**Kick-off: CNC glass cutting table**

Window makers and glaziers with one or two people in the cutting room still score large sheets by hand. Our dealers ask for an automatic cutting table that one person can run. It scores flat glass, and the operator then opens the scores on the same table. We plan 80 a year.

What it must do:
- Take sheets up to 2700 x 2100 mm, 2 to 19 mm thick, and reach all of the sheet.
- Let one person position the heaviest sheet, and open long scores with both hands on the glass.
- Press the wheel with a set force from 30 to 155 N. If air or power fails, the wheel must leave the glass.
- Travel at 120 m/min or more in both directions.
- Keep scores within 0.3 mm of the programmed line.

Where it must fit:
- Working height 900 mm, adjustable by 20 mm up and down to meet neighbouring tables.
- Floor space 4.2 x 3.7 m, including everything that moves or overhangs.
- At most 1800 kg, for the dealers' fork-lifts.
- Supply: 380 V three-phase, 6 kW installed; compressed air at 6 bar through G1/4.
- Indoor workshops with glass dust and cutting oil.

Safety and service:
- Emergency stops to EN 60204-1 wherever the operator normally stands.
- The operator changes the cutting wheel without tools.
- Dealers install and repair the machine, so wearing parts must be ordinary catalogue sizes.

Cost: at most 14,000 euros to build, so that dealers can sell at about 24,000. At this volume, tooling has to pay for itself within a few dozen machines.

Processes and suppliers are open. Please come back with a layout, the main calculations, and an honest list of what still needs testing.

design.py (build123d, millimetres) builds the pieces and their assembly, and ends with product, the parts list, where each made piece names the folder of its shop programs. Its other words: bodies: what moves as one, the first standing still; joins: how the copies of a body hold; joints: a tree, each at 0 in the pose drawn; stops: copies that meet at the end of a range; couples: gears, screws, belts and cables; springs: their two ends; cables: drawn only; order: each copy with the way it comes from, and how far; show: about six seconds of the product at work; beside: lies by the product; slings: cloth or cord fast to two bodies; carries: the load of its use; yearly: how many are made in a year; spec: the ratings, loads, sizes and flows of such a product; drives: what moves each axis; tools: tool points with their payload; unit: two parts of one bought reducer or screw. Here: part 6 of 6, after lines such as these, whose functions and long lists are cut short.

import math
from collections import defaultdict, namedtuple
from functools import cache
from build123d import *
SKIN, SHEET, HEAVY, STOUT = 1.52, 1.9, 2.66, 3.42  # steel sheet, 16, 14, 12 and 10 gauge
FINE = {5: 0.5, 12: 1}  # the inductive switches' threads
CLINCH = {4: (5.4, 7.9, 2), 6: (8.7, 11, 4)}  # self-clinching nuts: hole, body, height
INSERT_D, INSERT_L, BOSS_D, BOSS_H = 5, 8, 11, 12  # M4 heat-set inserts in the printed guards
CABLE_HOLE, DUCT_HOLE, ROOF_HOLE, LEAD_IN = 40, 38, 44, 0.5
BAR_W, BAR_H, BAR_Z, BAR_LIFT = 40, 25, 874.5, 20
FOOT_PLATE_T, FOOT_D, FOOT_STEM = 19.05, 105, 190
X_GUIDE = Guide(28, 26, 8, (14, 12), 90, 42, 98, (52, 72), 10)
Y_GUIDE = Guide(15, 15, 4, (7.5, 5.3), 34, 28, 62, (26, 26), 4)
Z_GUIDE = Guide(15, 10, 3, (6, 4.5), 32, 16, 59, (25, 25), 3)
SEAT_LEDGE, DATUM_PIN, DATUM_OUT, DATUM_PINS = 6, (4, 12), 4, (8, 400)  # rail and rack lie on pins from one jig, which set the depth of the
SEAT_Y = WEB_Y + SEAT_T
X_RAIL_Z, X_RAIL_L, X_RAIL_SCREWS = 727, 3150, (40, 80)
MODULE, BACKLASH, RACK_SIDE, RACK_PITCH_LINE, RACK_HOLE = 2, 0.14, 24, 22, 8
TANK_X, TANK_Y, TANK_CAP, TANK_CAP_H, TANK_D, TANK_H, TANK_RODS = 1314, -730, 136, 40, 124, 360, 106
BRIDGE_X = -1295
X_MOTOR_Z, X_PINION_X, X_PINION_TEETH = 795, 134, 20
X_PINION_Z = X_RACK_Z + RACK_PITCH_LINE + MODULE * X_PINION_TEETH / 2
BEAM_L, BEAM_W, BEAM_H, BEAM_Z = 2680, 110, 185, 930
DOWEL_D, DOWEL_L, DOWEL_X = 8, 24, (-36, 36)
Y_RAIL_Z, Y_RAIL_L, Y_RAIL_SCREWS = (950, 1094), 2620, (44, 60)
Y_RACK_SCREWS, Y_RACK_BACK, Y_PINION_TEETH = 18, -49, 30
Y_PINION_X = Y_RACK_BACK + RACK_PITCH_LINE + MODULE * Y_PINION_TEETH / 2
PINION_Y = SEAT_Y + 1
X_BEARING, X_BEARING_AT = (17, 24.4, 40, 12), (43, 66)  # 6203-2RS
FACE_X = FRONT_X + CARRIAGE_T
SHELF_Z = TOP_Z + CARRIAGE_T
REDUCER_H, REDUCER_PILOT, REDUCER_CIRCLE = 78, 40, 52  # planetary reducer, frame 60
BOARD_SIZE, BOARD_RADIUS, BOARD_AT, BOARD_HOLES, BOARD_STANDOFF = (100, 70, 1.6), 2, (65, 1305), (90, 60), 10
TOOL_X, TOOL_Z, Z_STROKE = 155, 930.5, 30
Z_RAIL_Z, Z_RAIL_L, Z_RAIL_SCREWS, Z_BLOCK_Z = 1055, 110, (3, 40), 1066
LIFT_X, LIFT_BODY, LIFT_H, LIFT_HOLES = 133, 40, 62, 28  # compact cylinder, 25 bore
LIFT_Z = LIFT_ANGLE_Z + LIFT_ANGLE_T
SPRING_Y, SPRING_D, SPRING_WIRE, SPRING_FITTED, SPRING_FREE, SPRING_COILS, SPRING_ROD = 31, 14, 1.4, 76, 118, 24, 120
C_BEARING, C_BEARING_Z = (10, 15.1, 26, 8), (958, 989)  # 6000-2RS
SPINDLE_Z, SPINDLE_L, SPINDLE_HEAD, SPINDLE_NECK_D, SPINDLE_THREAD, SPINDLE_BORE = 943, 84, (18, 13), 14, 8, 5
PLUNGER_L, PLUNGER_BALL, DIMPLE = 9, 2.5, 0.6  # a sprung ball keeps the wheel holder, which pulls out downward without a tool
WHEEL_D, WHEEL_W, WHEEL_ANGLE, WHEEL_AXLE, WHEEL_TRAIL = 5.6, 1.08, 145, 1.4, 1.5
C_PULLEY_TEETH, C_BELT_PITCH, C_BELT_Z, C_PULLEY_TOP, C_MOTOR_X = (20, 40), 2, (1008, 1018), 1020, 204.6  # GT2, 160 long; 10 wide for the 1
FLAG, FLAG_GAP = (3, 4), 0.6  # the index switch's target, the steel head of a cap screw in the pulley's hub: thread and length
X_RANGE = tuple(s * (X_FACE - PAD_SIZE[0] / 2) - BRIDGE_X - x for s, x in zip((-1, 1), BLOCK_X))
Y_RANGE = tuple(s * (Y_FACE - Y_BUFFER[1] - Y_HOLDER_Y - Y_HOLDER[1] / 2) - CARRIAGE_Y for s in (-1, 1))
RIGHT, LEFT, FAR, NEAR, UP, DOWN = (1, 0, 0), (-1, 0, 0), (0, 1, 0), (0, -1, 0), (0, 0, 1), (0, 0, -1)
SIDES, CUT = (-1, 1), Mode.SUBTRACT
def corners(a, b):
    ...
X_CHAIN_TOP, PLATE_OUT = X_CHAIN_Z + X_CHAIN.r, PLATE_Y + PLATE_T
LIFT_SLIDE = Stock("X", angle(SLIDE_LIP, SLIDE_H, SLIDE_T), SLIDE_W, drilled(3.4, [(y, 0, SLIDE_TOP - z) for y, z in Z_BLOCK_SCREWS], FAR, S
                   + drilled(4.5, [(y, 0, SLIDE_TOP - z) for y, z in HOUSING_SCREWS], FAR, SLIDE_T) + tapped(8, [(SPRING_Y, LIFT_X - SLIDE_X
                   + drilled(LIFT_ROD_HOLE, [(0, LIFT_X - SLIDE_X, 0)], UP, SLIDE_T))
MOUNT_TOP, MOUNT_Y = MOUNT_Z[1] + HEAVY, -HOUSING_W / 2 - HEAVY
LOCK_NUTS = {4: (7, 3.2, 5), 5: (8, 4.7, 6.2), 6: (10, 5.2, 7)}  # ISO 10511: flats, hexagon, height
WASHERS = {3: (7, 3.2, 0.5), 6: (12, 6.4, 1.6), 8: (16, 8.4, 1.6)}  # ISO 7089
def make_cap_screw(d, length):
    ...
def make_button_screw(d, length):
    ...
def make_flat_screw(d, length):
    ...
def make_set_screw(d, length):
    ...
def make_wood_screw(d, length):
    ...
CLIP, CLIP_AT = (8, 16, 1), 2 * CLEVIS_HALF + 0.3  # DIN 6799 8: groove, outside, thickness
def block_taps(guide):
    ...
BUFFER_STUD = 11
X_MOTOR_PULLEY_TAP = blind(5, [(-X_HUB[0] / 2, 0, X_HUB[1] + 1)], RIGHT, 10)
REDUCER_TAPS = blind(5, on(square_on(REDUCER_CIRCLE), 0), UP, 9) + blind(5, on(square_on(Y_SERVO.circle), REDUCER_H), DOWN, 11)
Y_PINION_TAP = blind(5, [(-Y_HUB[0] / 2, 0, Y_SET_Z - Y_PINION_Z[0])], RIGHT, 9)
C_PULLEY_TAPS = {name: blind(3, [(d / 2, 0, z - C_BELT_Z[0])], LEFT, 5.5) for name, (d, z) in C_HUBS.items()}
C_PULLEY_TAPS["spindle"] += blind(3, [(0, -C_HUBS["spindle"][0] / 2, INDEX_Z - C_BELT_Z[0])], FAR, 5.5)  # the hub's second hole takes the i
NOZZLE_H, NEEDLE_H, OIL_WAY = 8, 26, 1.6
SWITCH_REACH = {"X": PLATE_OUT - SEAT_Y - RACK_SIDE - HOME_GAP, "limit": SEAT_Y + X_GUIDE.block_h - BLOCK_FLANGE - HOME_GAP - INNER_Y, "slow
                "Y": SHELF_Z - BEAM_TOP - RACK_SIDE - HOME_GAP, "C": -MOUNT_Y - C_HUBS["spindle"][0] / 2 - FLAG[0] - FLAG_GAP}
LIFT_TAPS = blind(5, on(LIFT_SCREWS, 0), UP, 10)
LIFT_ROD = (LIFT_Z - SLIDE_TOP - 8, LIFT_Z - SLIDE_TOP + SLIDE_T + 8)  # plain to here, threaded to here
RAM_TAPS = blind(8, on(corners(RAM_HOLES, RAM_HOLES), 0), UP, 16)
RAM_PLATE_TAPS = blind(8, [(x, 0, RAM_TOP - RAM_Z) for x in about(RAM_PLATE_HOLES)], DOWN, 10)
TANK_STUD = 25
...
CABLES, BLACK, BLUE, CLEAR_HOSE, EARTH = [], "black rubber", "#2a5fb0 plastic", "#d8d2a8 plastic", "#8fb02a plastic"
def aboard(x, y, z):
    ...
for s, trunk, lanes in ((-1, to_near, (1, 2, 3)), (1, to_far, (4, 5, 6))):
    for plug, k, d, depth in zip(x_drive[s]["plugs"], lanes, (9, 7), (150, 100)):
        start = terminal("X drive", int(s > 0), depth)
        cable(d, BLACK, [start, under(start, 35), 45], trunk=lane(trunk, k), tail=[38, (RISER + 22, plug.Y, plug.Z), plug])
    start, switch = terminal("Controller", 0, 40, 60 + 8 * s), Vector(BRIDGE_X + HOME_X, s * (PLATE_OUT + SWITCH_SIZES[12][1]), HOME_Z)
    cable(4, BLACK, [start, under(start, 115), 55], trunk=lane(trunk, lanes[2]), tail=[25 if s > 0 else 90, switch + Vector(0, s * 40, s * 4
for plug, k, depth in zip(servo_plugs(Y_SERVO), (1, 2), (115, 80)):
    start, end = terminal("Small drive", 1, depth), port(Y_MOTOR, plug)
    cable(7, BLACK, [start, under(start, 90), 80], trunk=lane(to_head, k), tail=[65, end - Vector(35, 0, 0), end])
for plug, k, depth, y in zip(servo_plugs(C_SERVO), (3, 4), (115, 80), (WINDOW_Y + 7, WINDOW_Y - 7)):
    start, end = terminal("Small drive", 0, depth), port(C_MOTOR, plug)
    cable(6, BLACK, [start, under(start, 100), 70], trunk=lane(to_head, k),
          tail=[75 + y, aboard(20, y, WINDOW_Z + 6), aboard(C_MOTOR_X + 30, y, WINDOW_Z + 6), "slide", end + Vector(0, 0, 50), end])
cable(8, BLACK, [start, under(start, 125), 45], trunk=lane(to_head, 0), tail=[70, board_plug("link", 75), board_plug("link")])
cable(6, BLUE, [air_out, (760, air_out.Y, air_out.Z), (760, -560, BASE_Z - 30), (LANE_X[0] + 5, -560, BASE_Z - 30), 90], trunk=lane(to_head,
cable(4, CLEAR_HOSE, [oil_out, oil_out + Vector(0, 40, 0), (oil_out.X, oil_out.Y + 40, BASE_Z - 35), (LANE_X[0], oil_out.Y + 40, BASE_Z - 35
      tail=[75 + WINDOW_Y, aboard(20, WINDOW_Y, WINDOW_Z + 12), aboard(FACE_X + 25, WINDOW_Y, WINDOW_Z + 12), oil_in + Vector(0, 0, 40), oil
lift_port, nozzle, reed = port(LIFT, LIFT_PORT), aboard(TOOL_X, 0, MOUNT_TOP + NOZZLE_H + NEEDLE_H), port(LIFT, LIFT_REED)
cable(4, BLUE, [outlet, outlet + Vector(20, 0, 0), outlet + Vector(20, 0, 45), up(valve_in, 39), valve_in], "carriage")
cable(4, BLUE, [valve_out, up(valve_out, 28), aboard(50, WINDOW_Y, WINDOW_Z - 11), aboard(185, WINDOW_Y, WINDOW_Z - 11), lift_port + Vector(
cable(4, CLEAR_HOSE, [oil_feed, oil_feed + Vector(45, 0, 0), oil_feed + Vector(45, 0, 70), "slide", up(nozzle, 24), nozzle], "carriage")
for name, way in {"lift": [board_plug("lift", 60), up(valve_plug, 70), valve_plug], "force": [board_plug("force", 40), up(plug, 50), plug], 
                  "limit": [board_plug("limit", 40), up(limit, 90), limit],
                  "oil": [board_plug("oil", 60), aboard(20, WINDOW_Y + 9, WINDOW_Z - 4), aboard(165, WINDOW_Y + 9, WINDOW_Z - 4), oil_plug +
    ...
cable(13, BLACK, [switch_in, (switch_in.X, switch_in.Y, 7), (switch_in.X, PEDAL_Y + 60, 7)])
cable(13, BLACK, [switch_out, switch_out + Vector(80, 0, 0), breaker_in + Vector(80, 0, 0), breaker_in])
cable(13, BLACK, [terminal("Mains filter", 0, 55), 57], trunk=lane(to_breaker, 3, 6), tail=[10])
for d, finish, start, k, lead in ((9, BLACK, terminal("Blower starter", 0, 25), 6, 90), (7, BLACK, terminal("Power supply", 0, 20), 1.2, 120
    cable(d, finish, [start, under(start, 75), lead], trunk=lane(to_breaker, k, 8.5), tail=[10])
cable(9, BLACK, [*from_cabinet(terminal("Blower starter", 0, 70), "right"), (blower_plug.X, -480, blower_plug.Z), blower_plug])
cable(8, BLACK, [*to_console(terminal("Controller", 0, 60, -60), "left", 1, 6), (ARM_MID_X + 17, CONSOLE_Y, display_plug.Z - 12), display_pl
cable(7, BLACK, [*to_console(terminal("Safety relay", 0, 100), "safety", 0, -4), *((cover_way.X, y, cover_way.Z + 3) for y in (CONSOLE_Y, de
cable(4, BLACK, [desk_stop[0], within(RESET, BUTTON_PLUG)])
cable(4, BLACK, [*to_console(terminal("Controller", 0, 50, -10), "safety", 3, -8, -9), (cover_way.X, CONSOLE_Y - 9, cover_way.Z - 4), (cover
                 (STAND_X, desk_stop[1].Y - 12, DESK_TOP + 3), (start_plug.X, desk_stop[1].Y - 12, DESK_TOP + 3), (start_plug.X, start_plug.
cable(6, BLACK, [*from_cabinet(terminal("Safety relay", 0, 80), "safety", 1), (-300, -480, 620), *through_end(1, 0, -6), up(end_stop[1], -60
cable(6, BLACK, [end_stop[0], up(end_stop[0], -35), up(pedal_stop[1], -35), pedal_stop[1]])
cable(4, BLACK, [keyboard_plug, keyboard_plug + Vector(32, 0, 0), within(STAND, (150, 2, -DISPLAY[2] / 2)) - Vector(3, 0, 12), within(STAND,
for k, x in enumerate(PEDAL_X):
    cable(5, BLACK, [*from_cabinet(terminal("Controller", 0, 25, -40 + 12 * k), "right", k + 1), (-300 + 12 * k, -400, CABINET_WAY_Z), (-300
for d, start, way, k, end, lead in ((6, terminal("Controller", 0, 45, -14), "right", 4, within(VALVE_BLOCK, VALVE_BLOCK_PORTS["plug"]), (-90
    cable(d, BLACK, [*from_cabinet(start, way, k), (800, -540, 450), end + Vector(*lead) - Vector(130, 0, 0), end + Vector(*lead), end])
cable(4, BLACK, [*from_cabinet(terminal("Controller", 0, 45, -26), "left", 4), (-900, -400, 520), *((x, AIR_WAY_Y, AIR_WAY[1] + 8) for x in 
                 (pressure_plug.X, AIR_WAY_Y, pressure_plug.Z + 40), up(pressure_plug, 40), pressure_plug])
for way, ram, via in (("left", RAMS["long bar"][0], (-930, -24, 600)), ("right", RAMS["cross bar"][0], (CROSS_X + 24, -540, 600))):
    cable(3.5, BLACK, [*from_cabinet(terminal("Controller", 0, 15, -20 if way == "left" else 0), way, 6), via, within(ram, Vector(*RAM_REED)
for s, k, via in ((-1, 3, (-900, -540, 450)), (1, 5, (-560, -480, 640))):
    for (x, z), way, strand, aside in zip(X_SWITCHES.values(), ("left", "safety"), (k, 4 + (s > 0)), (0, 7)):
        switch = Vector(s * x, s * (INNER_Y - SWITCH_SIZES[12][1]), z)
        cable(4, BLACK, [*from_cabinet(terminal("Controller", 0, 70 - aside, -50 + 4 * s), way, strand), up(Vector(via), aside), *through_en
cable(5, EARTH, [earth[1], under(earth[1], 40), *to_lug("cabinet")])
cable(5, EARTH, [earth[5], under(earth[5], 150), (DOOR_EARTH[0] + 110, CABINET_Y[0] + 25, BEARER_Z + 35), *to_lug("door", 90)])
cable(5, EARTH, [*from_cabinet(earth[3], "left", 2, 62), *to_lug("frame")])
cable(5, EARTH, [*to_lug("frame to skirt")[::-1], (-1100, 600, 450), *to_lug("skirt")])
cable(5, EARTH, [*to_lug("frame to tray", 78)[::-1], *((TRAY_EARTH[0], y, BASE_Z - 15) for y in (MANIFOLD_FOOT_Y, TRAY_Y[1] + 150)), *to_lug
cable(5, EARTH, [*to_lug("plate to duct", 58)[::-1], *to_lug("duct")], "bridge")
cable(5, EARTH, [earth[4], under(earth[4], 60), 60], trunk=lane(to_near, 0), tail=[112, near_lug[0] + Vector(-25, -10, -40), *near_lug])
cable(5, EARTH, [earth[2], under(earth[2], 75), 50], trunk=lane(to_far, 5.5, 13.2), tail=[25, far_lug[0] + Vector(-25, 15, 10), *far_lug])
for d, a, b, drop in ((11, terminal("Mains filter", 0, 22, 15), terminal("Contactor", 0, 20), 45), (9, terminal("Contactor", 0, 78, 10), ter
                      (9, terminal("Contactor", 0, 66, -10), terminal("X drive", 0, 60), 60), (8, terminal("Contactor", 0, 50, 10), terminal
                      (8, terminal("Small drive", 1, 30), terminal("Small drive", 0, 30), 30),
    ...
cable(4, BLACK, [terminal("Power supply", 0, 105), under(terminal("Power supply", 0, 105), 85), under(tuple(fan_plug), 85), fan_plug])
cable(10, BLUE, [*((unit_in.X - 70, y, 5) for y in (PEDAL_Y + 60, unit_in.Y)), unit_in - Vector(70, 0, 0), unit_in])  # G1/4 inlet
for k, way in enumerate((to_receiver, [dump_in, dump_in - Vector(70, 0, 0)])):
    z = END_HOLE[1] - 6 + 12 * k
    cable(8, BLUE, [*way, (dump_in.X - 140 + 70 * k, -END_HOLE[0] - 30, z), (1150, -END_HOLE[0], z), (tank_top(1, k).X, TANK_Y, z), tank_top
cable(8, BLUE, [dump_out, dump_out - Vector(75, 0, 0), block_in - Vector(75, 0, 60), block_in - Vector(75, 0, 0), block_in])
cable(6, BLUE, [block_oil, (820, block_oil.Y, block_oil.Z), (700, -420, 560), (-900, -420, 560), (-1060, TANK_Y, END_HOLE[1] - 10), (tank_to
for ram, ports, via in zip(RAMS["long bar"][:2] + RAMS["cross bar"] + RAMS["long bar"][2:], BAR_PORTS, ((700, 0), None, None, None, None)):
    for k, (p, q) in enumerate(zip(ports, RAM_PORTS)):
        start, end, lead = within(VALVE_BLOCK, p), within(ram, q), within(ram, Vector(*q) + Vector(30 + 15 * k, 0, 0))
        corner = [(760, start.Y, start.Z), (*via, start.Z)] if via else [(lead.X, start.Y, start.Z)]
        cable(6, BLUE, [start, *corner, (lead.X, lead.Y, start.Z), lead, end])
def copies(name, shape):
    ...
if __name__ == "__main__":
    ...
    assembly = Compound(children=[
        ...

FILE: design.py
        *copies("Button screw M6x16", make_button_screw(6, 16)),  # Button screw M6x16
        *copies("Button screw M8x12", make_button_screw(8, 12)),  # Button screw M8x12
        *copies("Button screw M8x16", make_button_screw(8, 16)),  # Button screw M8x16
        *copies("Button screw M8x25", make_button_screw(8, 25)),  # Button screw M8x25
        *copies("Button screw M8x45", make_button_screw(8, 45)),  # Button screw M8x45
        *copies("Button screw M10x25", make_button_screw(10, 25)),  # Button screw M10x25
        *copies("Cap screw M3x6", make_cap_screw(3, 6)),  # Cap screw M3x6
        *copies("Cap screw M3x10", make_cap_screw(3, 10)),  # Cap screw M3x10
        *copies("Cap screw M3x14", make_cap_screw(3, 14)),  # Cap screw M3x14
        *copies("Cap screw M4x6", make_cap_screw(4, 6)),  # Cap screw M4x6
        *copies("Cap screw M4x8", make_cap_screw(4, 8)),  # Cap screw M4x8
        *copies("Cap screw M4x10", make_cap_screw(4, 10)),  # Cap screw M4x10
        *copies("Cap screw M4x12", make_cap_screw(4, 12)),  # Cap screw M4x12
        *copies("Cap screw M4x16", make_cap_screw(4, 16)),  # Cap screw M4x16
        *copies("Cap screw M4x20", make_cap_screw(4, 20)),  # Cap screw M4x20
        *copies("Cap screw M4x45", make_cap_screw(4, 45)),  # Cap screw M4x45
        *copies("Cap screw M5x10", make_cap_screw(5, 10)),  # Cap screw M5x10
        *copies("Cap screw M5x16", make_cap_screw(5, 16)),  # Cap screw M5x16
        *copies("Cap screw M5x20", make_cap_screw(5, 20)),  # Cap screw M5x20
        *copies("Cap screw M5x25", make_cap_screw(5, 25)),  # Cap screw M5x25
        *copies("Cap screw M6x12", make_cap_screw(6, 12)),  # Cap screw M6x12
        *copies("Cap screw M6x16", make_cap_screw(6, 16)),  # Cap screw M6x16
        *copies("Cap screw M6x25", make_cap_screw(6, 25)),  # Cap screw M6x25
        *copies("Cap screw M6x30", make_cap_screw(6, 30)),  # Cap screw M6x30
        *copies("Cap screw M8x16", make_cap_screw(8, 16)),  # Cap screw M8x16
        *copies("Cap screw M8x25", make_cap_screw(8, 25)),  # Cap screw M8x25
        *copies("Cap screw M8x30", make_cap_screw(8, 30)),  # Cap screw M8x30
        *copies("Cap screw M8x35", make_cap_screw(8, 35)),  # Cap screw M8x35
        *copies("Cap screw M10x30", make_cap_screw(10, 30)),  # Cap screw M10x30
        *copies("Cap screw M10x50", make_cap_screw(10, 50)),  # Cap screw M10x50
        *copies("Flat screw M5x35", make_flat_screw(5, 35)),  # Flat screw M5x35
        *copies("Set screw M3x5", make_set_screw(3, 5)),  # Set screw M3x5
        *copies("Set screw M4x5", make_set_screw(4, 5)),  # Set screw M4x5
        *copies("Set screw M5x8", make_set_screw(5, 8)),  # Set screw M5x8
        *copies("Wood screw 4x20", make_wood_screw(4, 20)),  # Wood screw 4x20
        *copies("Wood screw 4x25", make_wood_screw(4, 25)),  # Wood screw 4x25
    ])


# ======== The product

GREY, ORANGE_COAT, WHITE, SILVER, DARK, STEEL = "#d3d5d8 paint", "#d05c14 paint", "#f5f5f3 paint", "aluminium", "#202123 paint", "steel"
MILD, ALLOY, PROFILE = "mild steel S235", "aluminium 6061-T6", "aluminium 6063-T6"
MADE = {
    (MILD, GREY): ["Leg", "Foot plate", "Long rail", "End rail", "Cross rail", "Cylinder bracket", "Tank shelf", "Left air pan", "Right air pan", "Spigot", "Left spine", "Right spine", "Rib", "Joist", "End tube",
                   "Side angle", "Rail seat", "Rack seat", "Stop bracket", "Console pad", "Long carrier", "Cross carrier", "Crossing cheek", "Manifold", "Manifold flange", "Manifold foot", "Cabinet shell", "Cabinet side", "Cabinet door"],
    (MILD, ORANGE_COAT): ["Side skirt", "End skirt", "Supply skirt", "Outer cheek", "Inner cheek", "Heel skin", "Throat skin", "Arm top", "Arm tail", "Arm stub", "Arm flange", "Desk", "Desk gusset", "Display stand", "Stand rib", "Stand cover"],
    (MILD, WHITE): ["Tray arm", "Chain end plate", "Stop holder", "Stop flange"],
    (MILD, DARK): ["Chain cover"],
    ("structural steel S355", WHITE): ["Chain tray"],
    (MILD, "zinc steel"): ["Valve panel", "Chain hanger", "Chain post", "Motor mount", "Swivel guard", "Cylinder shim", "Clevis"],
    (MILD, "blackened steel"): ["Stop post", "Buffer holder"],
    ("plywood", "plywood"): ["Left deck", "Right deck", "End filler", "Side filler", "Middle filler"],
    ("felt", "#232322 felt"): ["Left felt", "Right felt"],
    ("beech", "#45e08c paint"): ["Long bar", "Cross bar"],
    (PROFILE, SILVER): ["End trim", "Hood bar", "Lift slide", "Lift bracket"],
    (PROFILE, "#b4b6b9 paint"): ["Side trim"],
    (PROFILE, WHITE): ["Beam", "Cable duct"],
    (ALLOY, SILVER): ["Near side plate", "Far side plate", "Block pad", "Saddle", "End cap", "Cartridge", "Front plate", "Top plate", "Spindle housing", "Bearing cover"],
    (ALLOY, WHITE): ["Back plate"],
    ("aluminium 7075-T6", SILVER): ["X pinion pulley"],
    ("alloy steel 42CrMo4", "blackened steel"): ["Pinion shaft"],
    ("free-cutting steel 11SMnPb30", "blackened steel"): ["Bearing spacer", "Shaft washer", "Pulley spacer", "Pulley sleeve", "Spindle spacer", "Housing spacer"],
    ("stainless steel 303", "stainless steel"): ["Spindle"],
    ("spring steel", STEEL): ["Return spring"],
    ("ABS", "#f7f7f5 plastic"): ["Near hood half", "Far hood half"],
    ("ABS", "#262628 plastic"): ["Hood band"],
    ("ASA", "#1b1b1c plastic"): ["Near front guard", "Near rear guard", "Far front guard", "Far rear guard", "Pinion guard"],
    ("FR4", "green"): ["Junction board"],
}


def threads(holes):
    ends = lambda h: ([round(v, 2) for v in h.at], [round(p + w * h.tap_depth, 2) for p, w in zip(h.at, h.along)])
    return [{"male": False, "d": h.tap, "pitch": h.pitch, "from": ends(h)[0], "to": ends(h)[1]} for h in holes]


def male(d, pitch, z0, z1, points=((0, 0),)):
    return [{"male": True, "d": d, "pitch": pitch, "from": [x, y, z0], "to": [x, y, z1]} for x, y in points]


def female(d, pitch, length):
    return [{"male": False, "d": d, "pitch": pitch, "from": [0, 0, 0], "to": [0, 0, length]}]


def unit(name, finish, material, grams=None, threads=None):
    return {"bought": name, "finish": finish, "material": material, **({"grams": grams} if grams else {}), **({"threads": threads} if threads else {})}


RAIL_STEEL, BLACK_PLASTIC = "#9aa0b0 steel", "#1b1b1c plastic"
FOOT_UNIT, RAM_UNIT, LIFT_UNIT = "levelling foot M20 x 140, pad 105", "guided compact air cylinder 63 x 20, 6 bar, with reed switch", "low-friction compact air cylinder 25 x 30, with reed switch"
X_MOTOR_UNIT, Y_MOTOR_UNIT = "AC servo motor 220 V 1.2 kW, 4 N m, 3000 rpm, frame 110, 17-bit absolute encoder", "AC servo motor 220 V 400 W, 1.27 N m, 5000 rpm at most, frame 60, 17-bit absolute encoder"
C_MOTOR_UNIT, REDUCER_UNIT = "AC servo motor 220 V 100 W, 0.32 N m, frame 40, shaft with a flat, 17-bit encoder", "planetary reducer 5:1, frame 60, 5 arcmin"
WHEEL_UNIT, DISPLAY_UNIT = "carbide scoring wheel 5.6 mm, 145 degrees, in its holder", "touch display 23 inch, 24 V 25 W, VESA 100"
RECEIVER_UNIT, OIL_TANK_UNIT = "tie-rod air receiver 3 l, 10 bar, with drain cock", "tie-rod oil tank 3 l, 4 bar, with glass tube and filler plug"
TANK_THREADS = male(10, 1.5, 0, -TANK_STUD, corners(TANK_RODS, TANK_RODS))
STOP_UNIT = "emergency stop button 24 V, two contacts, in a box with two glands"
BOUGHT = {
    "Levelling foot": unit(FOOT_UNIT, "zinc steel", MILD, 1500, male(20, 2.5, FOOT_STEM, 64)),
    "Foot pad": unit(FOOT_UNIT, "#c9782c rubber", "rubber NBR"),
    "Bar cylinder": unit(RAM_UNIT, SILVER, ALLOY, 1300, threads(RAM_TAPS)),
    "Bar piston": unit(RAM_UNIT, STEEL, MILD, 900, threads(RAM_PLATE_TAPS)),
    "Clevis pin": unit("clevis pin 10 x 54, with a head and a groove", "zinc steel", "steel C45"),
    "Blower": unit("centrifugal blower 380 V 1.5 kW, 2 kPa", "#4b6278 paint", ALLOY, 28000, threads(BLOWER_TAPS)),
    "Blower filter": unit("intake filter with a cartridge and a clamp collar 160", "zinc steel", MILD, 1500),
    "Air unit": unit("air filter and regulator G1/4, with lockable venting shut-off valve, gauge and 24 V pressure switch", "#3a3d42 paint", ALLOY, 600),
    "Dump valve": unit("soft-start and dump valve 3/2, G1/4, 24 V 3 W", "#3a3d42 paint", ALLOY, 450),
    "Valve block": unit("valve block with two 5/2 solenoid valves 24 V 3 W, exhaust throttles and a 1 bar reducer", SILVER, ALLOY, 1100),
    "Fan": unit("fan 24 V 5 W, 120 x 38", BLACK_PLASTIC, "PBT-GF30", 250),
    "Cabinet filter": unit("fan filter 120 with a mat and a louvred hood", "#b4b6b9 plastic", "ABS", 120),
    "Breaker": unit("breaker box 380 V with a window: residual-current switch 25 A, circuit breakers C16, C16, C10 and C6, motor breaker 2.5 to 4 A, neutral and earth terminals", "#e6e6e2 plastic", "PC", 2600),
    "DIN rail": unit("mounting rail TS 35 x 7.5 to EN 60715, 300 long", "zinc steel", MILD),
    "Mains filter": unit("mains filter 3-phase 380 V 20 A", "zinc steel", MILD, 1200),
    "Contactor": unit("contactor 3-pole 380 V 25 A, coil 24 V", "#45484c plastic", "PA6", 400),
    "Blower starter": unit("motor contactor 3-pole 380 V 9 A, coil 24 V", "#45484c plastic", "PA6", 350),
    "Earth block": unit("earth terminal block, 8 x 6 mm2", "#8fb02a plastic", "PA6", 150),
    "Earth lug": unit("ring terminal M6, 6 mm2, toothed", "tin", "copper"),
    "Safety relay": unit("two-channel safety relay 24 V, with instant and delayed contacts and a monitored reset", "#e8c51c plastic", "PA6", 350),
    "Power supply": unit("power supply 220 V to 24 V 5 A, fused, short-circuit proof", SILVER, ALLOY, 650),
    "Controller": unit("industrial PC with 4-axis motion controller and I/O, 24 V 30 W", "#2e3136 paint", ALLOY, 1900),
    "Small drive": unit("servo drive 220 V 400 W, 8.4 A peak, with built-in braking resistor (40 ohm, 40 W), safe torque off and a dynamic brake", "#34373c plastic", "PC", 900),
    "X drive": unit("servo drive 220 V 1.5 kW, 18 A peak, with braking resistor, safe torque off and a dynamic brake", "#34373c plastic", "PC", 1800),
    "Cable gland": unit("split cable gland M40 x 1.5, with an insert for its cables", BLACK_PLASTIC, "PA6", 45, male(CABLE_HOLE, 1.5, 0, -GLAND_NECK)),
    "Gland nut": unit("gland nut M40 x 1.5", BLACK_PLASTIC, "PA6", None, female(CABLE_HOLE, 1.5, 6)),
    "Air hose": {**unit("polyurethane air hose, bore 50", "#55585c rubber", "TPU"), "tube": HOSE_D},
    "Hose clamp": unit("worm-drive hose clamp 40 to 60, 9 wide", STEEL, "stainless steel 304"),
    "Skirt grommet": unit("grommet 40 for 1.5 mm sheet", BLACK, "rubber"),
    "Duct grommet": unit("grommet 38 for a 3 mm wall", BLACK, "rubber"),
    "Roof grommet": unit("grommet 44 for a 3 mm wall", BLACK, "rubber"),
    "Rib grommet": unit("grommet 24 for a 2.7 mm wall", BLACK, "rubber"),
    "Cover grommet": unit("grommet 24 for 1.5 mm sheet", BLACK, "rubber"),
    "Main switch": unit("lockable main switch 3-pole 380 V 25 A, in an insulating box with two glands", "#d0181c plastic", "PC", 380),
    "X rail": unit("profile rail size 30 x 3150, hardened and ground", RAIL_STEEL, "bearing steel 100Cr6"),
    "X block": unit("flanged ball block size 30, with wipers", "#b9bcc2 steel", "bearing steel 100Cr6", 1100, threads(block_taps(X_GUIDE))),
    "Y rail": unit("profile rail size 15 x 2620, hardened and ground", RAIL_STEEL, "bearing steel 100Cr6"),
    "Y block": unit("ball block size 15, with wipers", STEEL, "bearing steel 100Cr6", 180, threads(block_taps(Y_GUIDE))),
    "Z rail": unit("miniature profile rail size 15 x 110", STEEL, "stainless steel 420"),
    "Z block": unit("miniature ball block size 15, long", STEEL, "stainless steel 420", 90, threads(block_taps(Z_GUIDE))),
    "X rack": unit("rack module 2, 24 x 24 x 3016, hardened and ground", RAIL_STEEL, "steel C45"),
    "Y rack": unit("rack module 2, 24 x 24 x 2262, hardened and ground", RAIL_STEEL, "steel C45"),
    "Y pinion": unit("pinion module 2, 30 teeth, hardened and ground, bore 14 keyed", "blackened steel", "steel C45", None, threads(Y_PINION_TAP)),
    "X buffer": unit("polyurethane buffer 30 x 25, stud M8", "#c8141e plastic", "TPU", None, male(8, 1.25, 0, -BUFFER_STUD)),
    "Y buffer": unit("polyurethane buffer 30 x 30, stud M8", "#dcdcda plastic", "TPU", None, male(8, 1.25, 0, -BUFFER_STUD)),
    "Key": unit("parallel key DIN 6885 A 5 x 5 x 14", STEEL, "steel C45"),
    "X motor pulley": unit("timing pulley HTD 32-5M-20, bore 19 keyed", SILVER, ALLOY, None, threads(X_MOTOR_PULLEY_TAP)),
    "X belt": unit("timing belt HTD 550-5M-20", BLACK, "rubber CR"),
    "Spindle pulley": unit("timing pulley GT2, 40 teeth, for a belt of 10, bore 10", SILVER, ALLOY, None, threads(C_PULLEY_TAPS["spindle"])),
    "Swivel motor pulley": unit("timing pulley GT2, 20 teeth, for a belt of 10, bore 8", SILVER, ALLOY, None, threads(C_PULLEY_TAPS["motor"])),
    "Swivel belt": unit("timing belt GT2 160 x 10", BLACK, "rubber CR"),
    "X motor": unit(X_MOTOR_UNIT, DARK, ALLOY, 4300),
    "X motor shaft": unit(X_MOTOR_UNIT, STEEL, "steel C45", 1400),
    "Y motor": unit(Y_MOTOR_UNIT, DARK, ALLOY, 950),
    "Y motor shaft": unit(Y_MOTOR_UNIT, STEEL, "steel C45", 280),
    "Swivel motor": unit(C_MOTOR_UNIT, DARK, ALLOY, 360),
    "Swivel motor shaft": unit(C_MOTOR_UNIT, STEEL, "steel C45", 80),
    "Reducer": unit(REDUCER_UNIT, SILVER, ALLOY, 560, threads(REDUCER_TAPS)),
    "Reducer output": unit(REDUCER_UNIT, STEEL, "steel C45", 240),
    "Reducer input": unit(REDUCER_UNIT, STEEL, "steel C45", 140),
    "X home switch": unit("inductive switch M12 x 1, long, range 4, 24 V", STEEL, "brass C360", 60, male(12, 1, 0, -SWITCH_REACH["X"])),
    "X limit switch": unit("inductive switch M12 x 1, range 4, normally closed, 24 V", STEEL, "brass C360", 45, male(12, 1, 0, -SWITCH_REACH["limit"])),
    "X slow switch": unit("inductive switch M12 x 1, short, flush, range 4, normally closed, 24 V", STEEL, "brass C360", 35, male(12, 1, 0, -SWITCH_REACH["slow"])),
    "Y end switch": unit("inductive switch M12 x 1, short, range 4, 24 V", STEEL, "brass C360", 35, male(12, 1, 0, -SWITCH_REACH["Y"])),
    "Index switch": unit("inductive switch M5 x 0.5, range 1.5, 24 V", STEEL, "brass C360", 4, male(5, FINE[5], 0, -SWITCH_REACH["C"])),
    "Edge sensor": unit("photoelectric edge finder 24 V", BLACK_PLASTIC, "PC", 18),
    "Wheel holder": unit(WHEEL_UNIT, STEEL, "tool steel O1"),
    "Cutting wheel": unit(WHEEL_UNIT, "#55575a steel", "tungsten carbide"),
    "Ball plunger": unit("spring ball plunger M4 x 9", STEEL, "stainless steel 304", None, male(4, 0.7, 0, PLUNGER_L)),
    "Oil nozzle": unit("drip nozzle M5", "brass", "brass C360", None, male(5, 0.8, 0, -HEAVY) + [{"male": False, "d": 5, "pitch": 0.8, "from": [0, 0, NOZZLE_H], "to": [0, 0, NOZZLE_H - 5]}]),
    "Needle valve": unit("oil metering needle valve M5, with a locknut and a 4 mm push-in fitting", "brass", "brass C360", None, male(5, 0.8, 0, -4)),
    "Oil valve": unit("oil solenoid valve 2/2, 24 V 2 W", "brass", "brass C360", 110),
    "Pressure regulator": unit("proportional pressure regulator 0 to 5 bar, 24 V 3 W", "#d9dadc plastic", ALLOY, 250),
    "Lift valve": unit("solenoid valve 3/2 with throttles, 24 V 2 W", "#3a3d42 paint", ALLOY, 100),
    "Lift cylinder": unit(LIFT_UNIT, SILVER, ALLOY, 190, threads(LIFT_TAPS)),
    "Lift rod": unit(LIFT_UNIT, STEEL, "stainless steel 304", 70, male(8, 1.25, -LIFT_ROD[0], -LIFT_ROD[1])),
    "Air receiver caps": unit(RECEIVER_UNIT, "#77797e paint", ALLOY, 4600, TANK_THREADS),
    "Air receiver tube": unit(RECEIVER_UNIT, SILVER, ALLOY),
    "Oil tank caps": unit(OIL_TANK_UNIT, "#4a4c50 paint", ALLOY, 4600, TANK_THREADS + threads(TANK_TAP)),
    "Oil tank tube": unit(OIL_TANK_UNIT, "#a9a45a plastic", "glass"),
    "Relief valve": unit("relief valve M10, 2 bar, with a venting lever", "brass", "brass C360", None, male(10, 1.5, 0, -8)),
    "Hood sleeve": unit("knurled compression limiter sleeve for M4, 6.5 x 4.8 x 3", "zinc steel", MILD),
    "Tube plug": unit("ribbed tube plug 40 x 40", "#f5f5f3 plastic", "HDPE"),
    "Bridge chain": unit("drag chain 45 x 98, radius 200, closed, with strain-relief end brackets", BLACK_PLASTIC, "PA6-GF30", 5200),
    "Carriage chain": unit("drag chain 32 x 78, radius 85, with strain-relief end brackets", BLACK_PLASTIC, "PA6-GF30", 2000),
    "Display": unit(DISPLAY_UNIT, "#f3f3f1 plastic", "ABS", 4200, threads(DISPLAY_TAPS)),
    "Screen": unit(DISPLAY_UNIT, "#101418 plastic", "glass"),
    "Screen gasket": unit(DISPLAY_UNIT, BLACK, "foam"),
    "Keyboard": unit("USB keyboard", BLACK_PLASTIC, "ABS", 700),
    "Mouse": unit("wireless mouse", BLACK_PLASTIC, "ABS", 110),
    "Start button": unit("push button 24 V in a desk box", "#f5f5f3 plastic", "ABS", 40, threads(BUTTON_TAPS)),
    "Reset button": unit("push button 24 V in a desk box", "#2a5fb0 plastic", "ABS", 40, threads(BUTTON_TAPS)),
    "Stop box": unit(STOP_UNIT, "#e8c51c plastic", "PC", 110),
    "Stop button": unit(STOP_UNIT, "#d0181c plastic", "PA6", 45),
    "Pedal": unit("foot switch 24 V", "#e0b81c paint", ALLOY, 400),
}

STANDARD = {**SCREWS, "Wood screw 4x20": "WOOD 4x20", "Wood screw 4x25": "WOOD 4x25", "Nut M20": "ISO4032 M20", "Nut M10": "ISO4032 M10", "Nut M8": "ISO4032 M8", "Spindle nut": "ISO4035 M10x0.75", "Thin nut M8": "ISO4035 M8",
            **{f"Washer M{m}": f"ISO7089 M{m}" for m in WASHERS}, **{f"Lock nut M{m}": f"ISO10511 M{m}" for m in LOCK_NUTS}, **{f"Clinch nut M{m}": f"CLINCH M{m}" for m in CLINCH},
            "Pan screw 4.8x19": "TAPPING 4.8x19", "Earth stud": "STUD M6x12", "Retaining clip": f"DIN6799 {CLIP[0]}", "Index flag": f"ISO4762 M{FLAG[0]}x{FLAG[1]}", "Insert M4": f"INSERT M4x{INSERT_L}",
            "Spring rod": f"ROD M8x{SPRING_ROD}", "Dowel": f"ISO2338 {DOWEL_D}x{DOWEL_L}", "Datum pin": f"ISO2338 {DATUM_PIN[0]}x{DATUM_PIN[1]}", "Standoff": f"STANDOFF M3x{BOARD_STANDOFF}",
            **{f"{ring} ring {size}": f"BEARING {size}" for ring in ("Inner", "Outer") for size in (6000, 6203)}}  # the bearings are ordered sealed, with the suffix -2RS
PIECES = {**{name: {"folder": name.lower().replace(" ", "_"), "material": material, "finish": finish} for (material, finish), names in MADE.items() for name in names},
          **BOUGHT, **{name: {"bought": standard} for name, standard in STANDARD.items()}}
PIECES["Spindle"]["threads"] = male(10, 0.75, SPINDLE_L, SPINDLE_L - SPINDLE_THREAD)
PIECES["Lift slide"]["threads"] = threads([hole for hole in LIFT_SLIDE.holes if hole.tap])

TOOL = aboard(TOOL_X, 0, TOOL_Z)
X_PINION_R, Y_PINION_R = MODULE * X_PINION_TEETH / 2, MODULE * Y_PINION_TEETH / 2


def joint(name, kind, base, body, point, axis, span=None):
    return {"name": name, "type": kind, "on": base, "moves": body, "at": list(point), "axis": list(axis), **({"range": list(span)} if span else {})}


product = {
    "name": "CNC glass scoring table 2700 x 2100",
    "yearly": 80,
    "pieces": PIECES,
    "bodies": dict(BODIES),
    "joins": JOINS,
    "joints": [
        joint("x", "slide", "frame", "bridge", (BRIDGE_X, -SEAT_Y, X_RAIL_Z), RIGHT, X_RANGE),
        joint("y", "slide", "bridge", "carriage", aboard(BEAM_W / 2, 0, Y_RAIL_Z[1]), FAR, Y_RANGE),
        joint("z", "slide", "carriage", "slide", aboard(FACE_X, 0, Z_BLOCK_Z), UP, (-Z_STROKE, 0)),
        joint("c", "hinge", "slide", "swivel", aboard(TOOL_X, 0, C_BEARING_Z[0]), UP),
        joint("wheel", "hinge", "swivel", "wheel", aboard(TOOL_X - WHEEL_TRAIL, 0, TOOL_Z + WHEEL_D / 2), FAR),
        *[joint(bar, "slide", "frame", bar, places[0].position, UP, (0, BAR_LIFT)) for bar, places in RAMS.items()],
        *[joint(f"{name} pinion", "hinge", "bridge", f"{name} pinion", (BRIDGE_X + X_PINION_X, s * (PINION_Y + X_BEARING_AT[1]), X_PINION_Z), FAR) for s, name in ENDS.items()],
        *[joint(f"{name} rotor", "hinge", "bridge", f"{name} rotor", (BRIDGE_X, s * PLATE_OUT, X_MOTOR_Z), FAR) for s, name in ENDS.items()],
        joint("y pinion", "hinge", "carriage", "y pinion", aboard(Y_PINION_X, 0, SHELF_Z), UP),
        joint("y rotor", "hinge", "carriage", "y rotor", aboard(Y_PINION_X, 0, SHELF_Z + REDUCER_H), UP),
        joint("swivel rotor", "hinge", "slide", "swivel rotor", aboard(C_MOTOR_X, 0, MOUNT_TOP), UP),
    ],
    "stops": [
        *[{"joint": "x", "at": end, "between": [x_pads[-1][k], *x_buffers[-1, SIDES[k]]]} for k, end in enumerate(X_RANGE)],
        *[{"joint": "y", "at": end, "between": [buffer, post]} for end, buffer, post in zip(Y_RANGE, y_buffers, y_posts)],
        *[{"joint": "z", "at": end, "between": lift_cylinder} for end in (-Z_STROKE, 0)],
        *[{"joint": bar, "at": end, "between": units[:2]} for bar, units in rams.items() for end in (0, BAR_LIFT)],
    ],
    "couples": [
        *[{"follows": f"{name} pinion", "drive": "x", "ratio": math.degrees(1 / X_PINION_R), "between": x_drive[s]["pinion"] + x_racks[s]} for s, name in ENDS.items()],
        *[{"follows": f"{name} rotor", "drive": f"{name} pinion", "between": x_drive[s]["small"] + x_drive[s]["large"], "belt": x_drive[s]["belt"][0]} for s, name in ENDS.items()],
        {"follows": "y pinion", "drive": "y", "ratio": math.degrees(1 / Y_PINION_R), "between": y_pinion + y_rack},
        {"follows": "y rotor", "drive": "y pinion", "ratio": 5, "between": [reducer[2], reducer[1]], "unit": True},
        {"follows": "swivel rotor", "drive": "c", "between": c_small + c_large, "belt": c_belt[0]},
    ],
    "drives": [
        *[{"joint": "x", "by": x_drive[s]["motor"], "rated": 425, "peak": 1280, "speed": 2670} for s in SIDES],  # a motor at each end: 4 N m x 2.25 x 0.95 on 20 mm; 160 m/min takes 2865 rpm
        {"joint": "y", "by": y_motor, "rated": 200, "peak": 600, "speed": 2500},  # 1.27 N m x 5 x 0.95 on 30 mm; 150 m/min takes 3980 rpm
        {"joint": "z", "by": lift_cylinder, "rated": 195, "peak": 245, "speed": 150},  # 25 bore at 4 and 5 bar; spring less weight takes 40 N, which leaves 155 for the wheel
        {"joint": "c", "by": c_motor, "rated": 0.6, "peak": 1.8, "speed": 1800},  # 0.32 N m x 2 x 0.95
        *[{"joint": bar, "by": units[k:k + 2], "rated": 1850, "peak": 1850, "speed": 60} for bar, units in rams.items() for k in range(0, len(units), 2)],  # one at each end, and a third under the long bar: 63 bore at 6 bar
    ],
    "tools": [{"on": "Wheel holder-1", "at": list(TOOL), "payload_kg": 0}],  # it presses on the glass, and lifts nothing
    "slings": [[*x_chain, "frame", "bridge"], [*y_chain, "bridge", "carriage"]],
    "springs": [{"copy": spring[0], "from": ["carriage", list(aboard(LIFT_X, SPRING_Y, LIFT_Z))], "to": ["slide", list(aboard(LIFT_X, SPRING_Y, SPRING_TOP))]}],
    # Rails: 380 V 3N, 20 A, from the mains lead through the main switch to the breaker box, whose residual-current switch feeds three branches.
    #   Servo branch, C16, C16 and C10, through filter and contactor: 220 V, a phase to each X drive and the third to both small drives, 14 A in all.
    #   Blower branch, from the motor breaker through the starter, whose coil is a controller output: 380 V 3.5 A.
    #   Supply branch, C6: 24 V 5 A to controller, safety relay, fan, display, valves and junction board.
    #   Earth: from the breaker box to the earth block, and a lead each to cabinet, door, frame and both side plates; from the frame to supply skirt and tray; from the near plate to the duct. Each motor cable has its own core.
    # Stop, category 1: the three stop buttons lie in series on both channels of the safety relay, and only the reset button arms it again.
    #   At once it shuts the dump valve, which vents head, bars and oil tank, so that the spring lifts the wheel; it takes the 24 V from the controller's outputs (valves, blower), and its contact tells the controller to brake.
    #   The bridge stands after 0.15 s and 195 mm. After 0.3 s the delayed contacts open the contactor and the safe-torque-off loop through all four drives. Without mains, each drive's dynamic brake shorts its motor.
    # Over-travel: the encoders are absolute, and the controller brakes before each end. It checks the position where the ball block passes an X slow switch, 306 before the buffer, and stops on a mismatch;
    #   the limit switches and buffers take what is left: 70 J in X, which is 1 m/s, and the carriage's 50 J at full speed.
    # The pedals lift a bar only while the bridge is parked at the left end and the edge finder sees no glass under the head: thick glass is floated clear first.
    # X motors (5 A, 15 A peak) and their encoders: X drive-1 and -2, a 9 and a 7 mm cable each, through the large chain; the far pair crosses in the duct.
    # Y motor (2.8 A, 8.4 A peak) and encoder: Small drive-2; swivel motor (1.1 A) and encoder: Small drive-1; two cables each through both chains. No axis hangs on its motor, so none has a holding brake.
    # X home, slow and limit switches, bar reed switches, pressure switch, start button and pedals: controller inputs, a cable each. Bar valves: controller outputs, one cable to the valve block.
    # Lift valve, oil valve, regulator, both Y end switches, raised, index and edge sensors: a plug each on the junction board, whose 8 mm link cable runs to the controller.
    "cables": CABLES,
    "order": main.steps,
    "show": [
        {"move": {"x": 350, "y": 150}, "seconds": 0.7},
        {"move": {"z": -26}, "seconds": 0.3},
        {"move": {"x": 1900, "wheel": 3600}, "seconds": 1.2},
        {"move": {"c": 90}, "seconds": 0.2},
        {"move": {"y": 1750, "wheel": 7200}, "seconds": 1.1},
        {"move": {"c": 180}, "seconds": 0.2},
        {"move": {"x": 350, "wheel": 10800}, "seconds": 1.1},
        {"move": {"z": 0}, "seconds": 0.2},
        {"move": {"x": 0, "y": 0, "c": 0}, "seconds": 1},
        {"move": {"cross bar": BAR_LIFT}, "seconds": 0.4},
        {"move": {"cross bar": 0, "long bar": BAR_LIFT}, "seconds": 0.4},
        {"move": {"long bar": 0}, "seconds": 0.4},
    ],
    "carries": [{"on": felts, "newtons": 2650}],  # a full sheet of 19 mm glass
    "beside": pedals,
    "spec": {
        "grams": 1500000,
        "volts": 380,
        "watts": 6000,
        "mates": [["Display stand-1", "VESA 100"]],
        "loads": [{"on": "Wheel holder-1", "newtons": 155, "way": list(UP)}, {"on": "Long bar-1", "newtons": 2650, "way": list(DOWN)},
                  {"in": "Bar cylinder-1", "bar": 6}],  # the bars' five cylinders are alike, and work on the full air supply
        "flows": [{"of": "oil", "bar": 1, "in": list(nozzle - Vector(0, 0, 5)), "out": list(aboard(TOOL_X - 1, 0, SPINDLE_Z - 4)), "bore": 1}],
    },
}
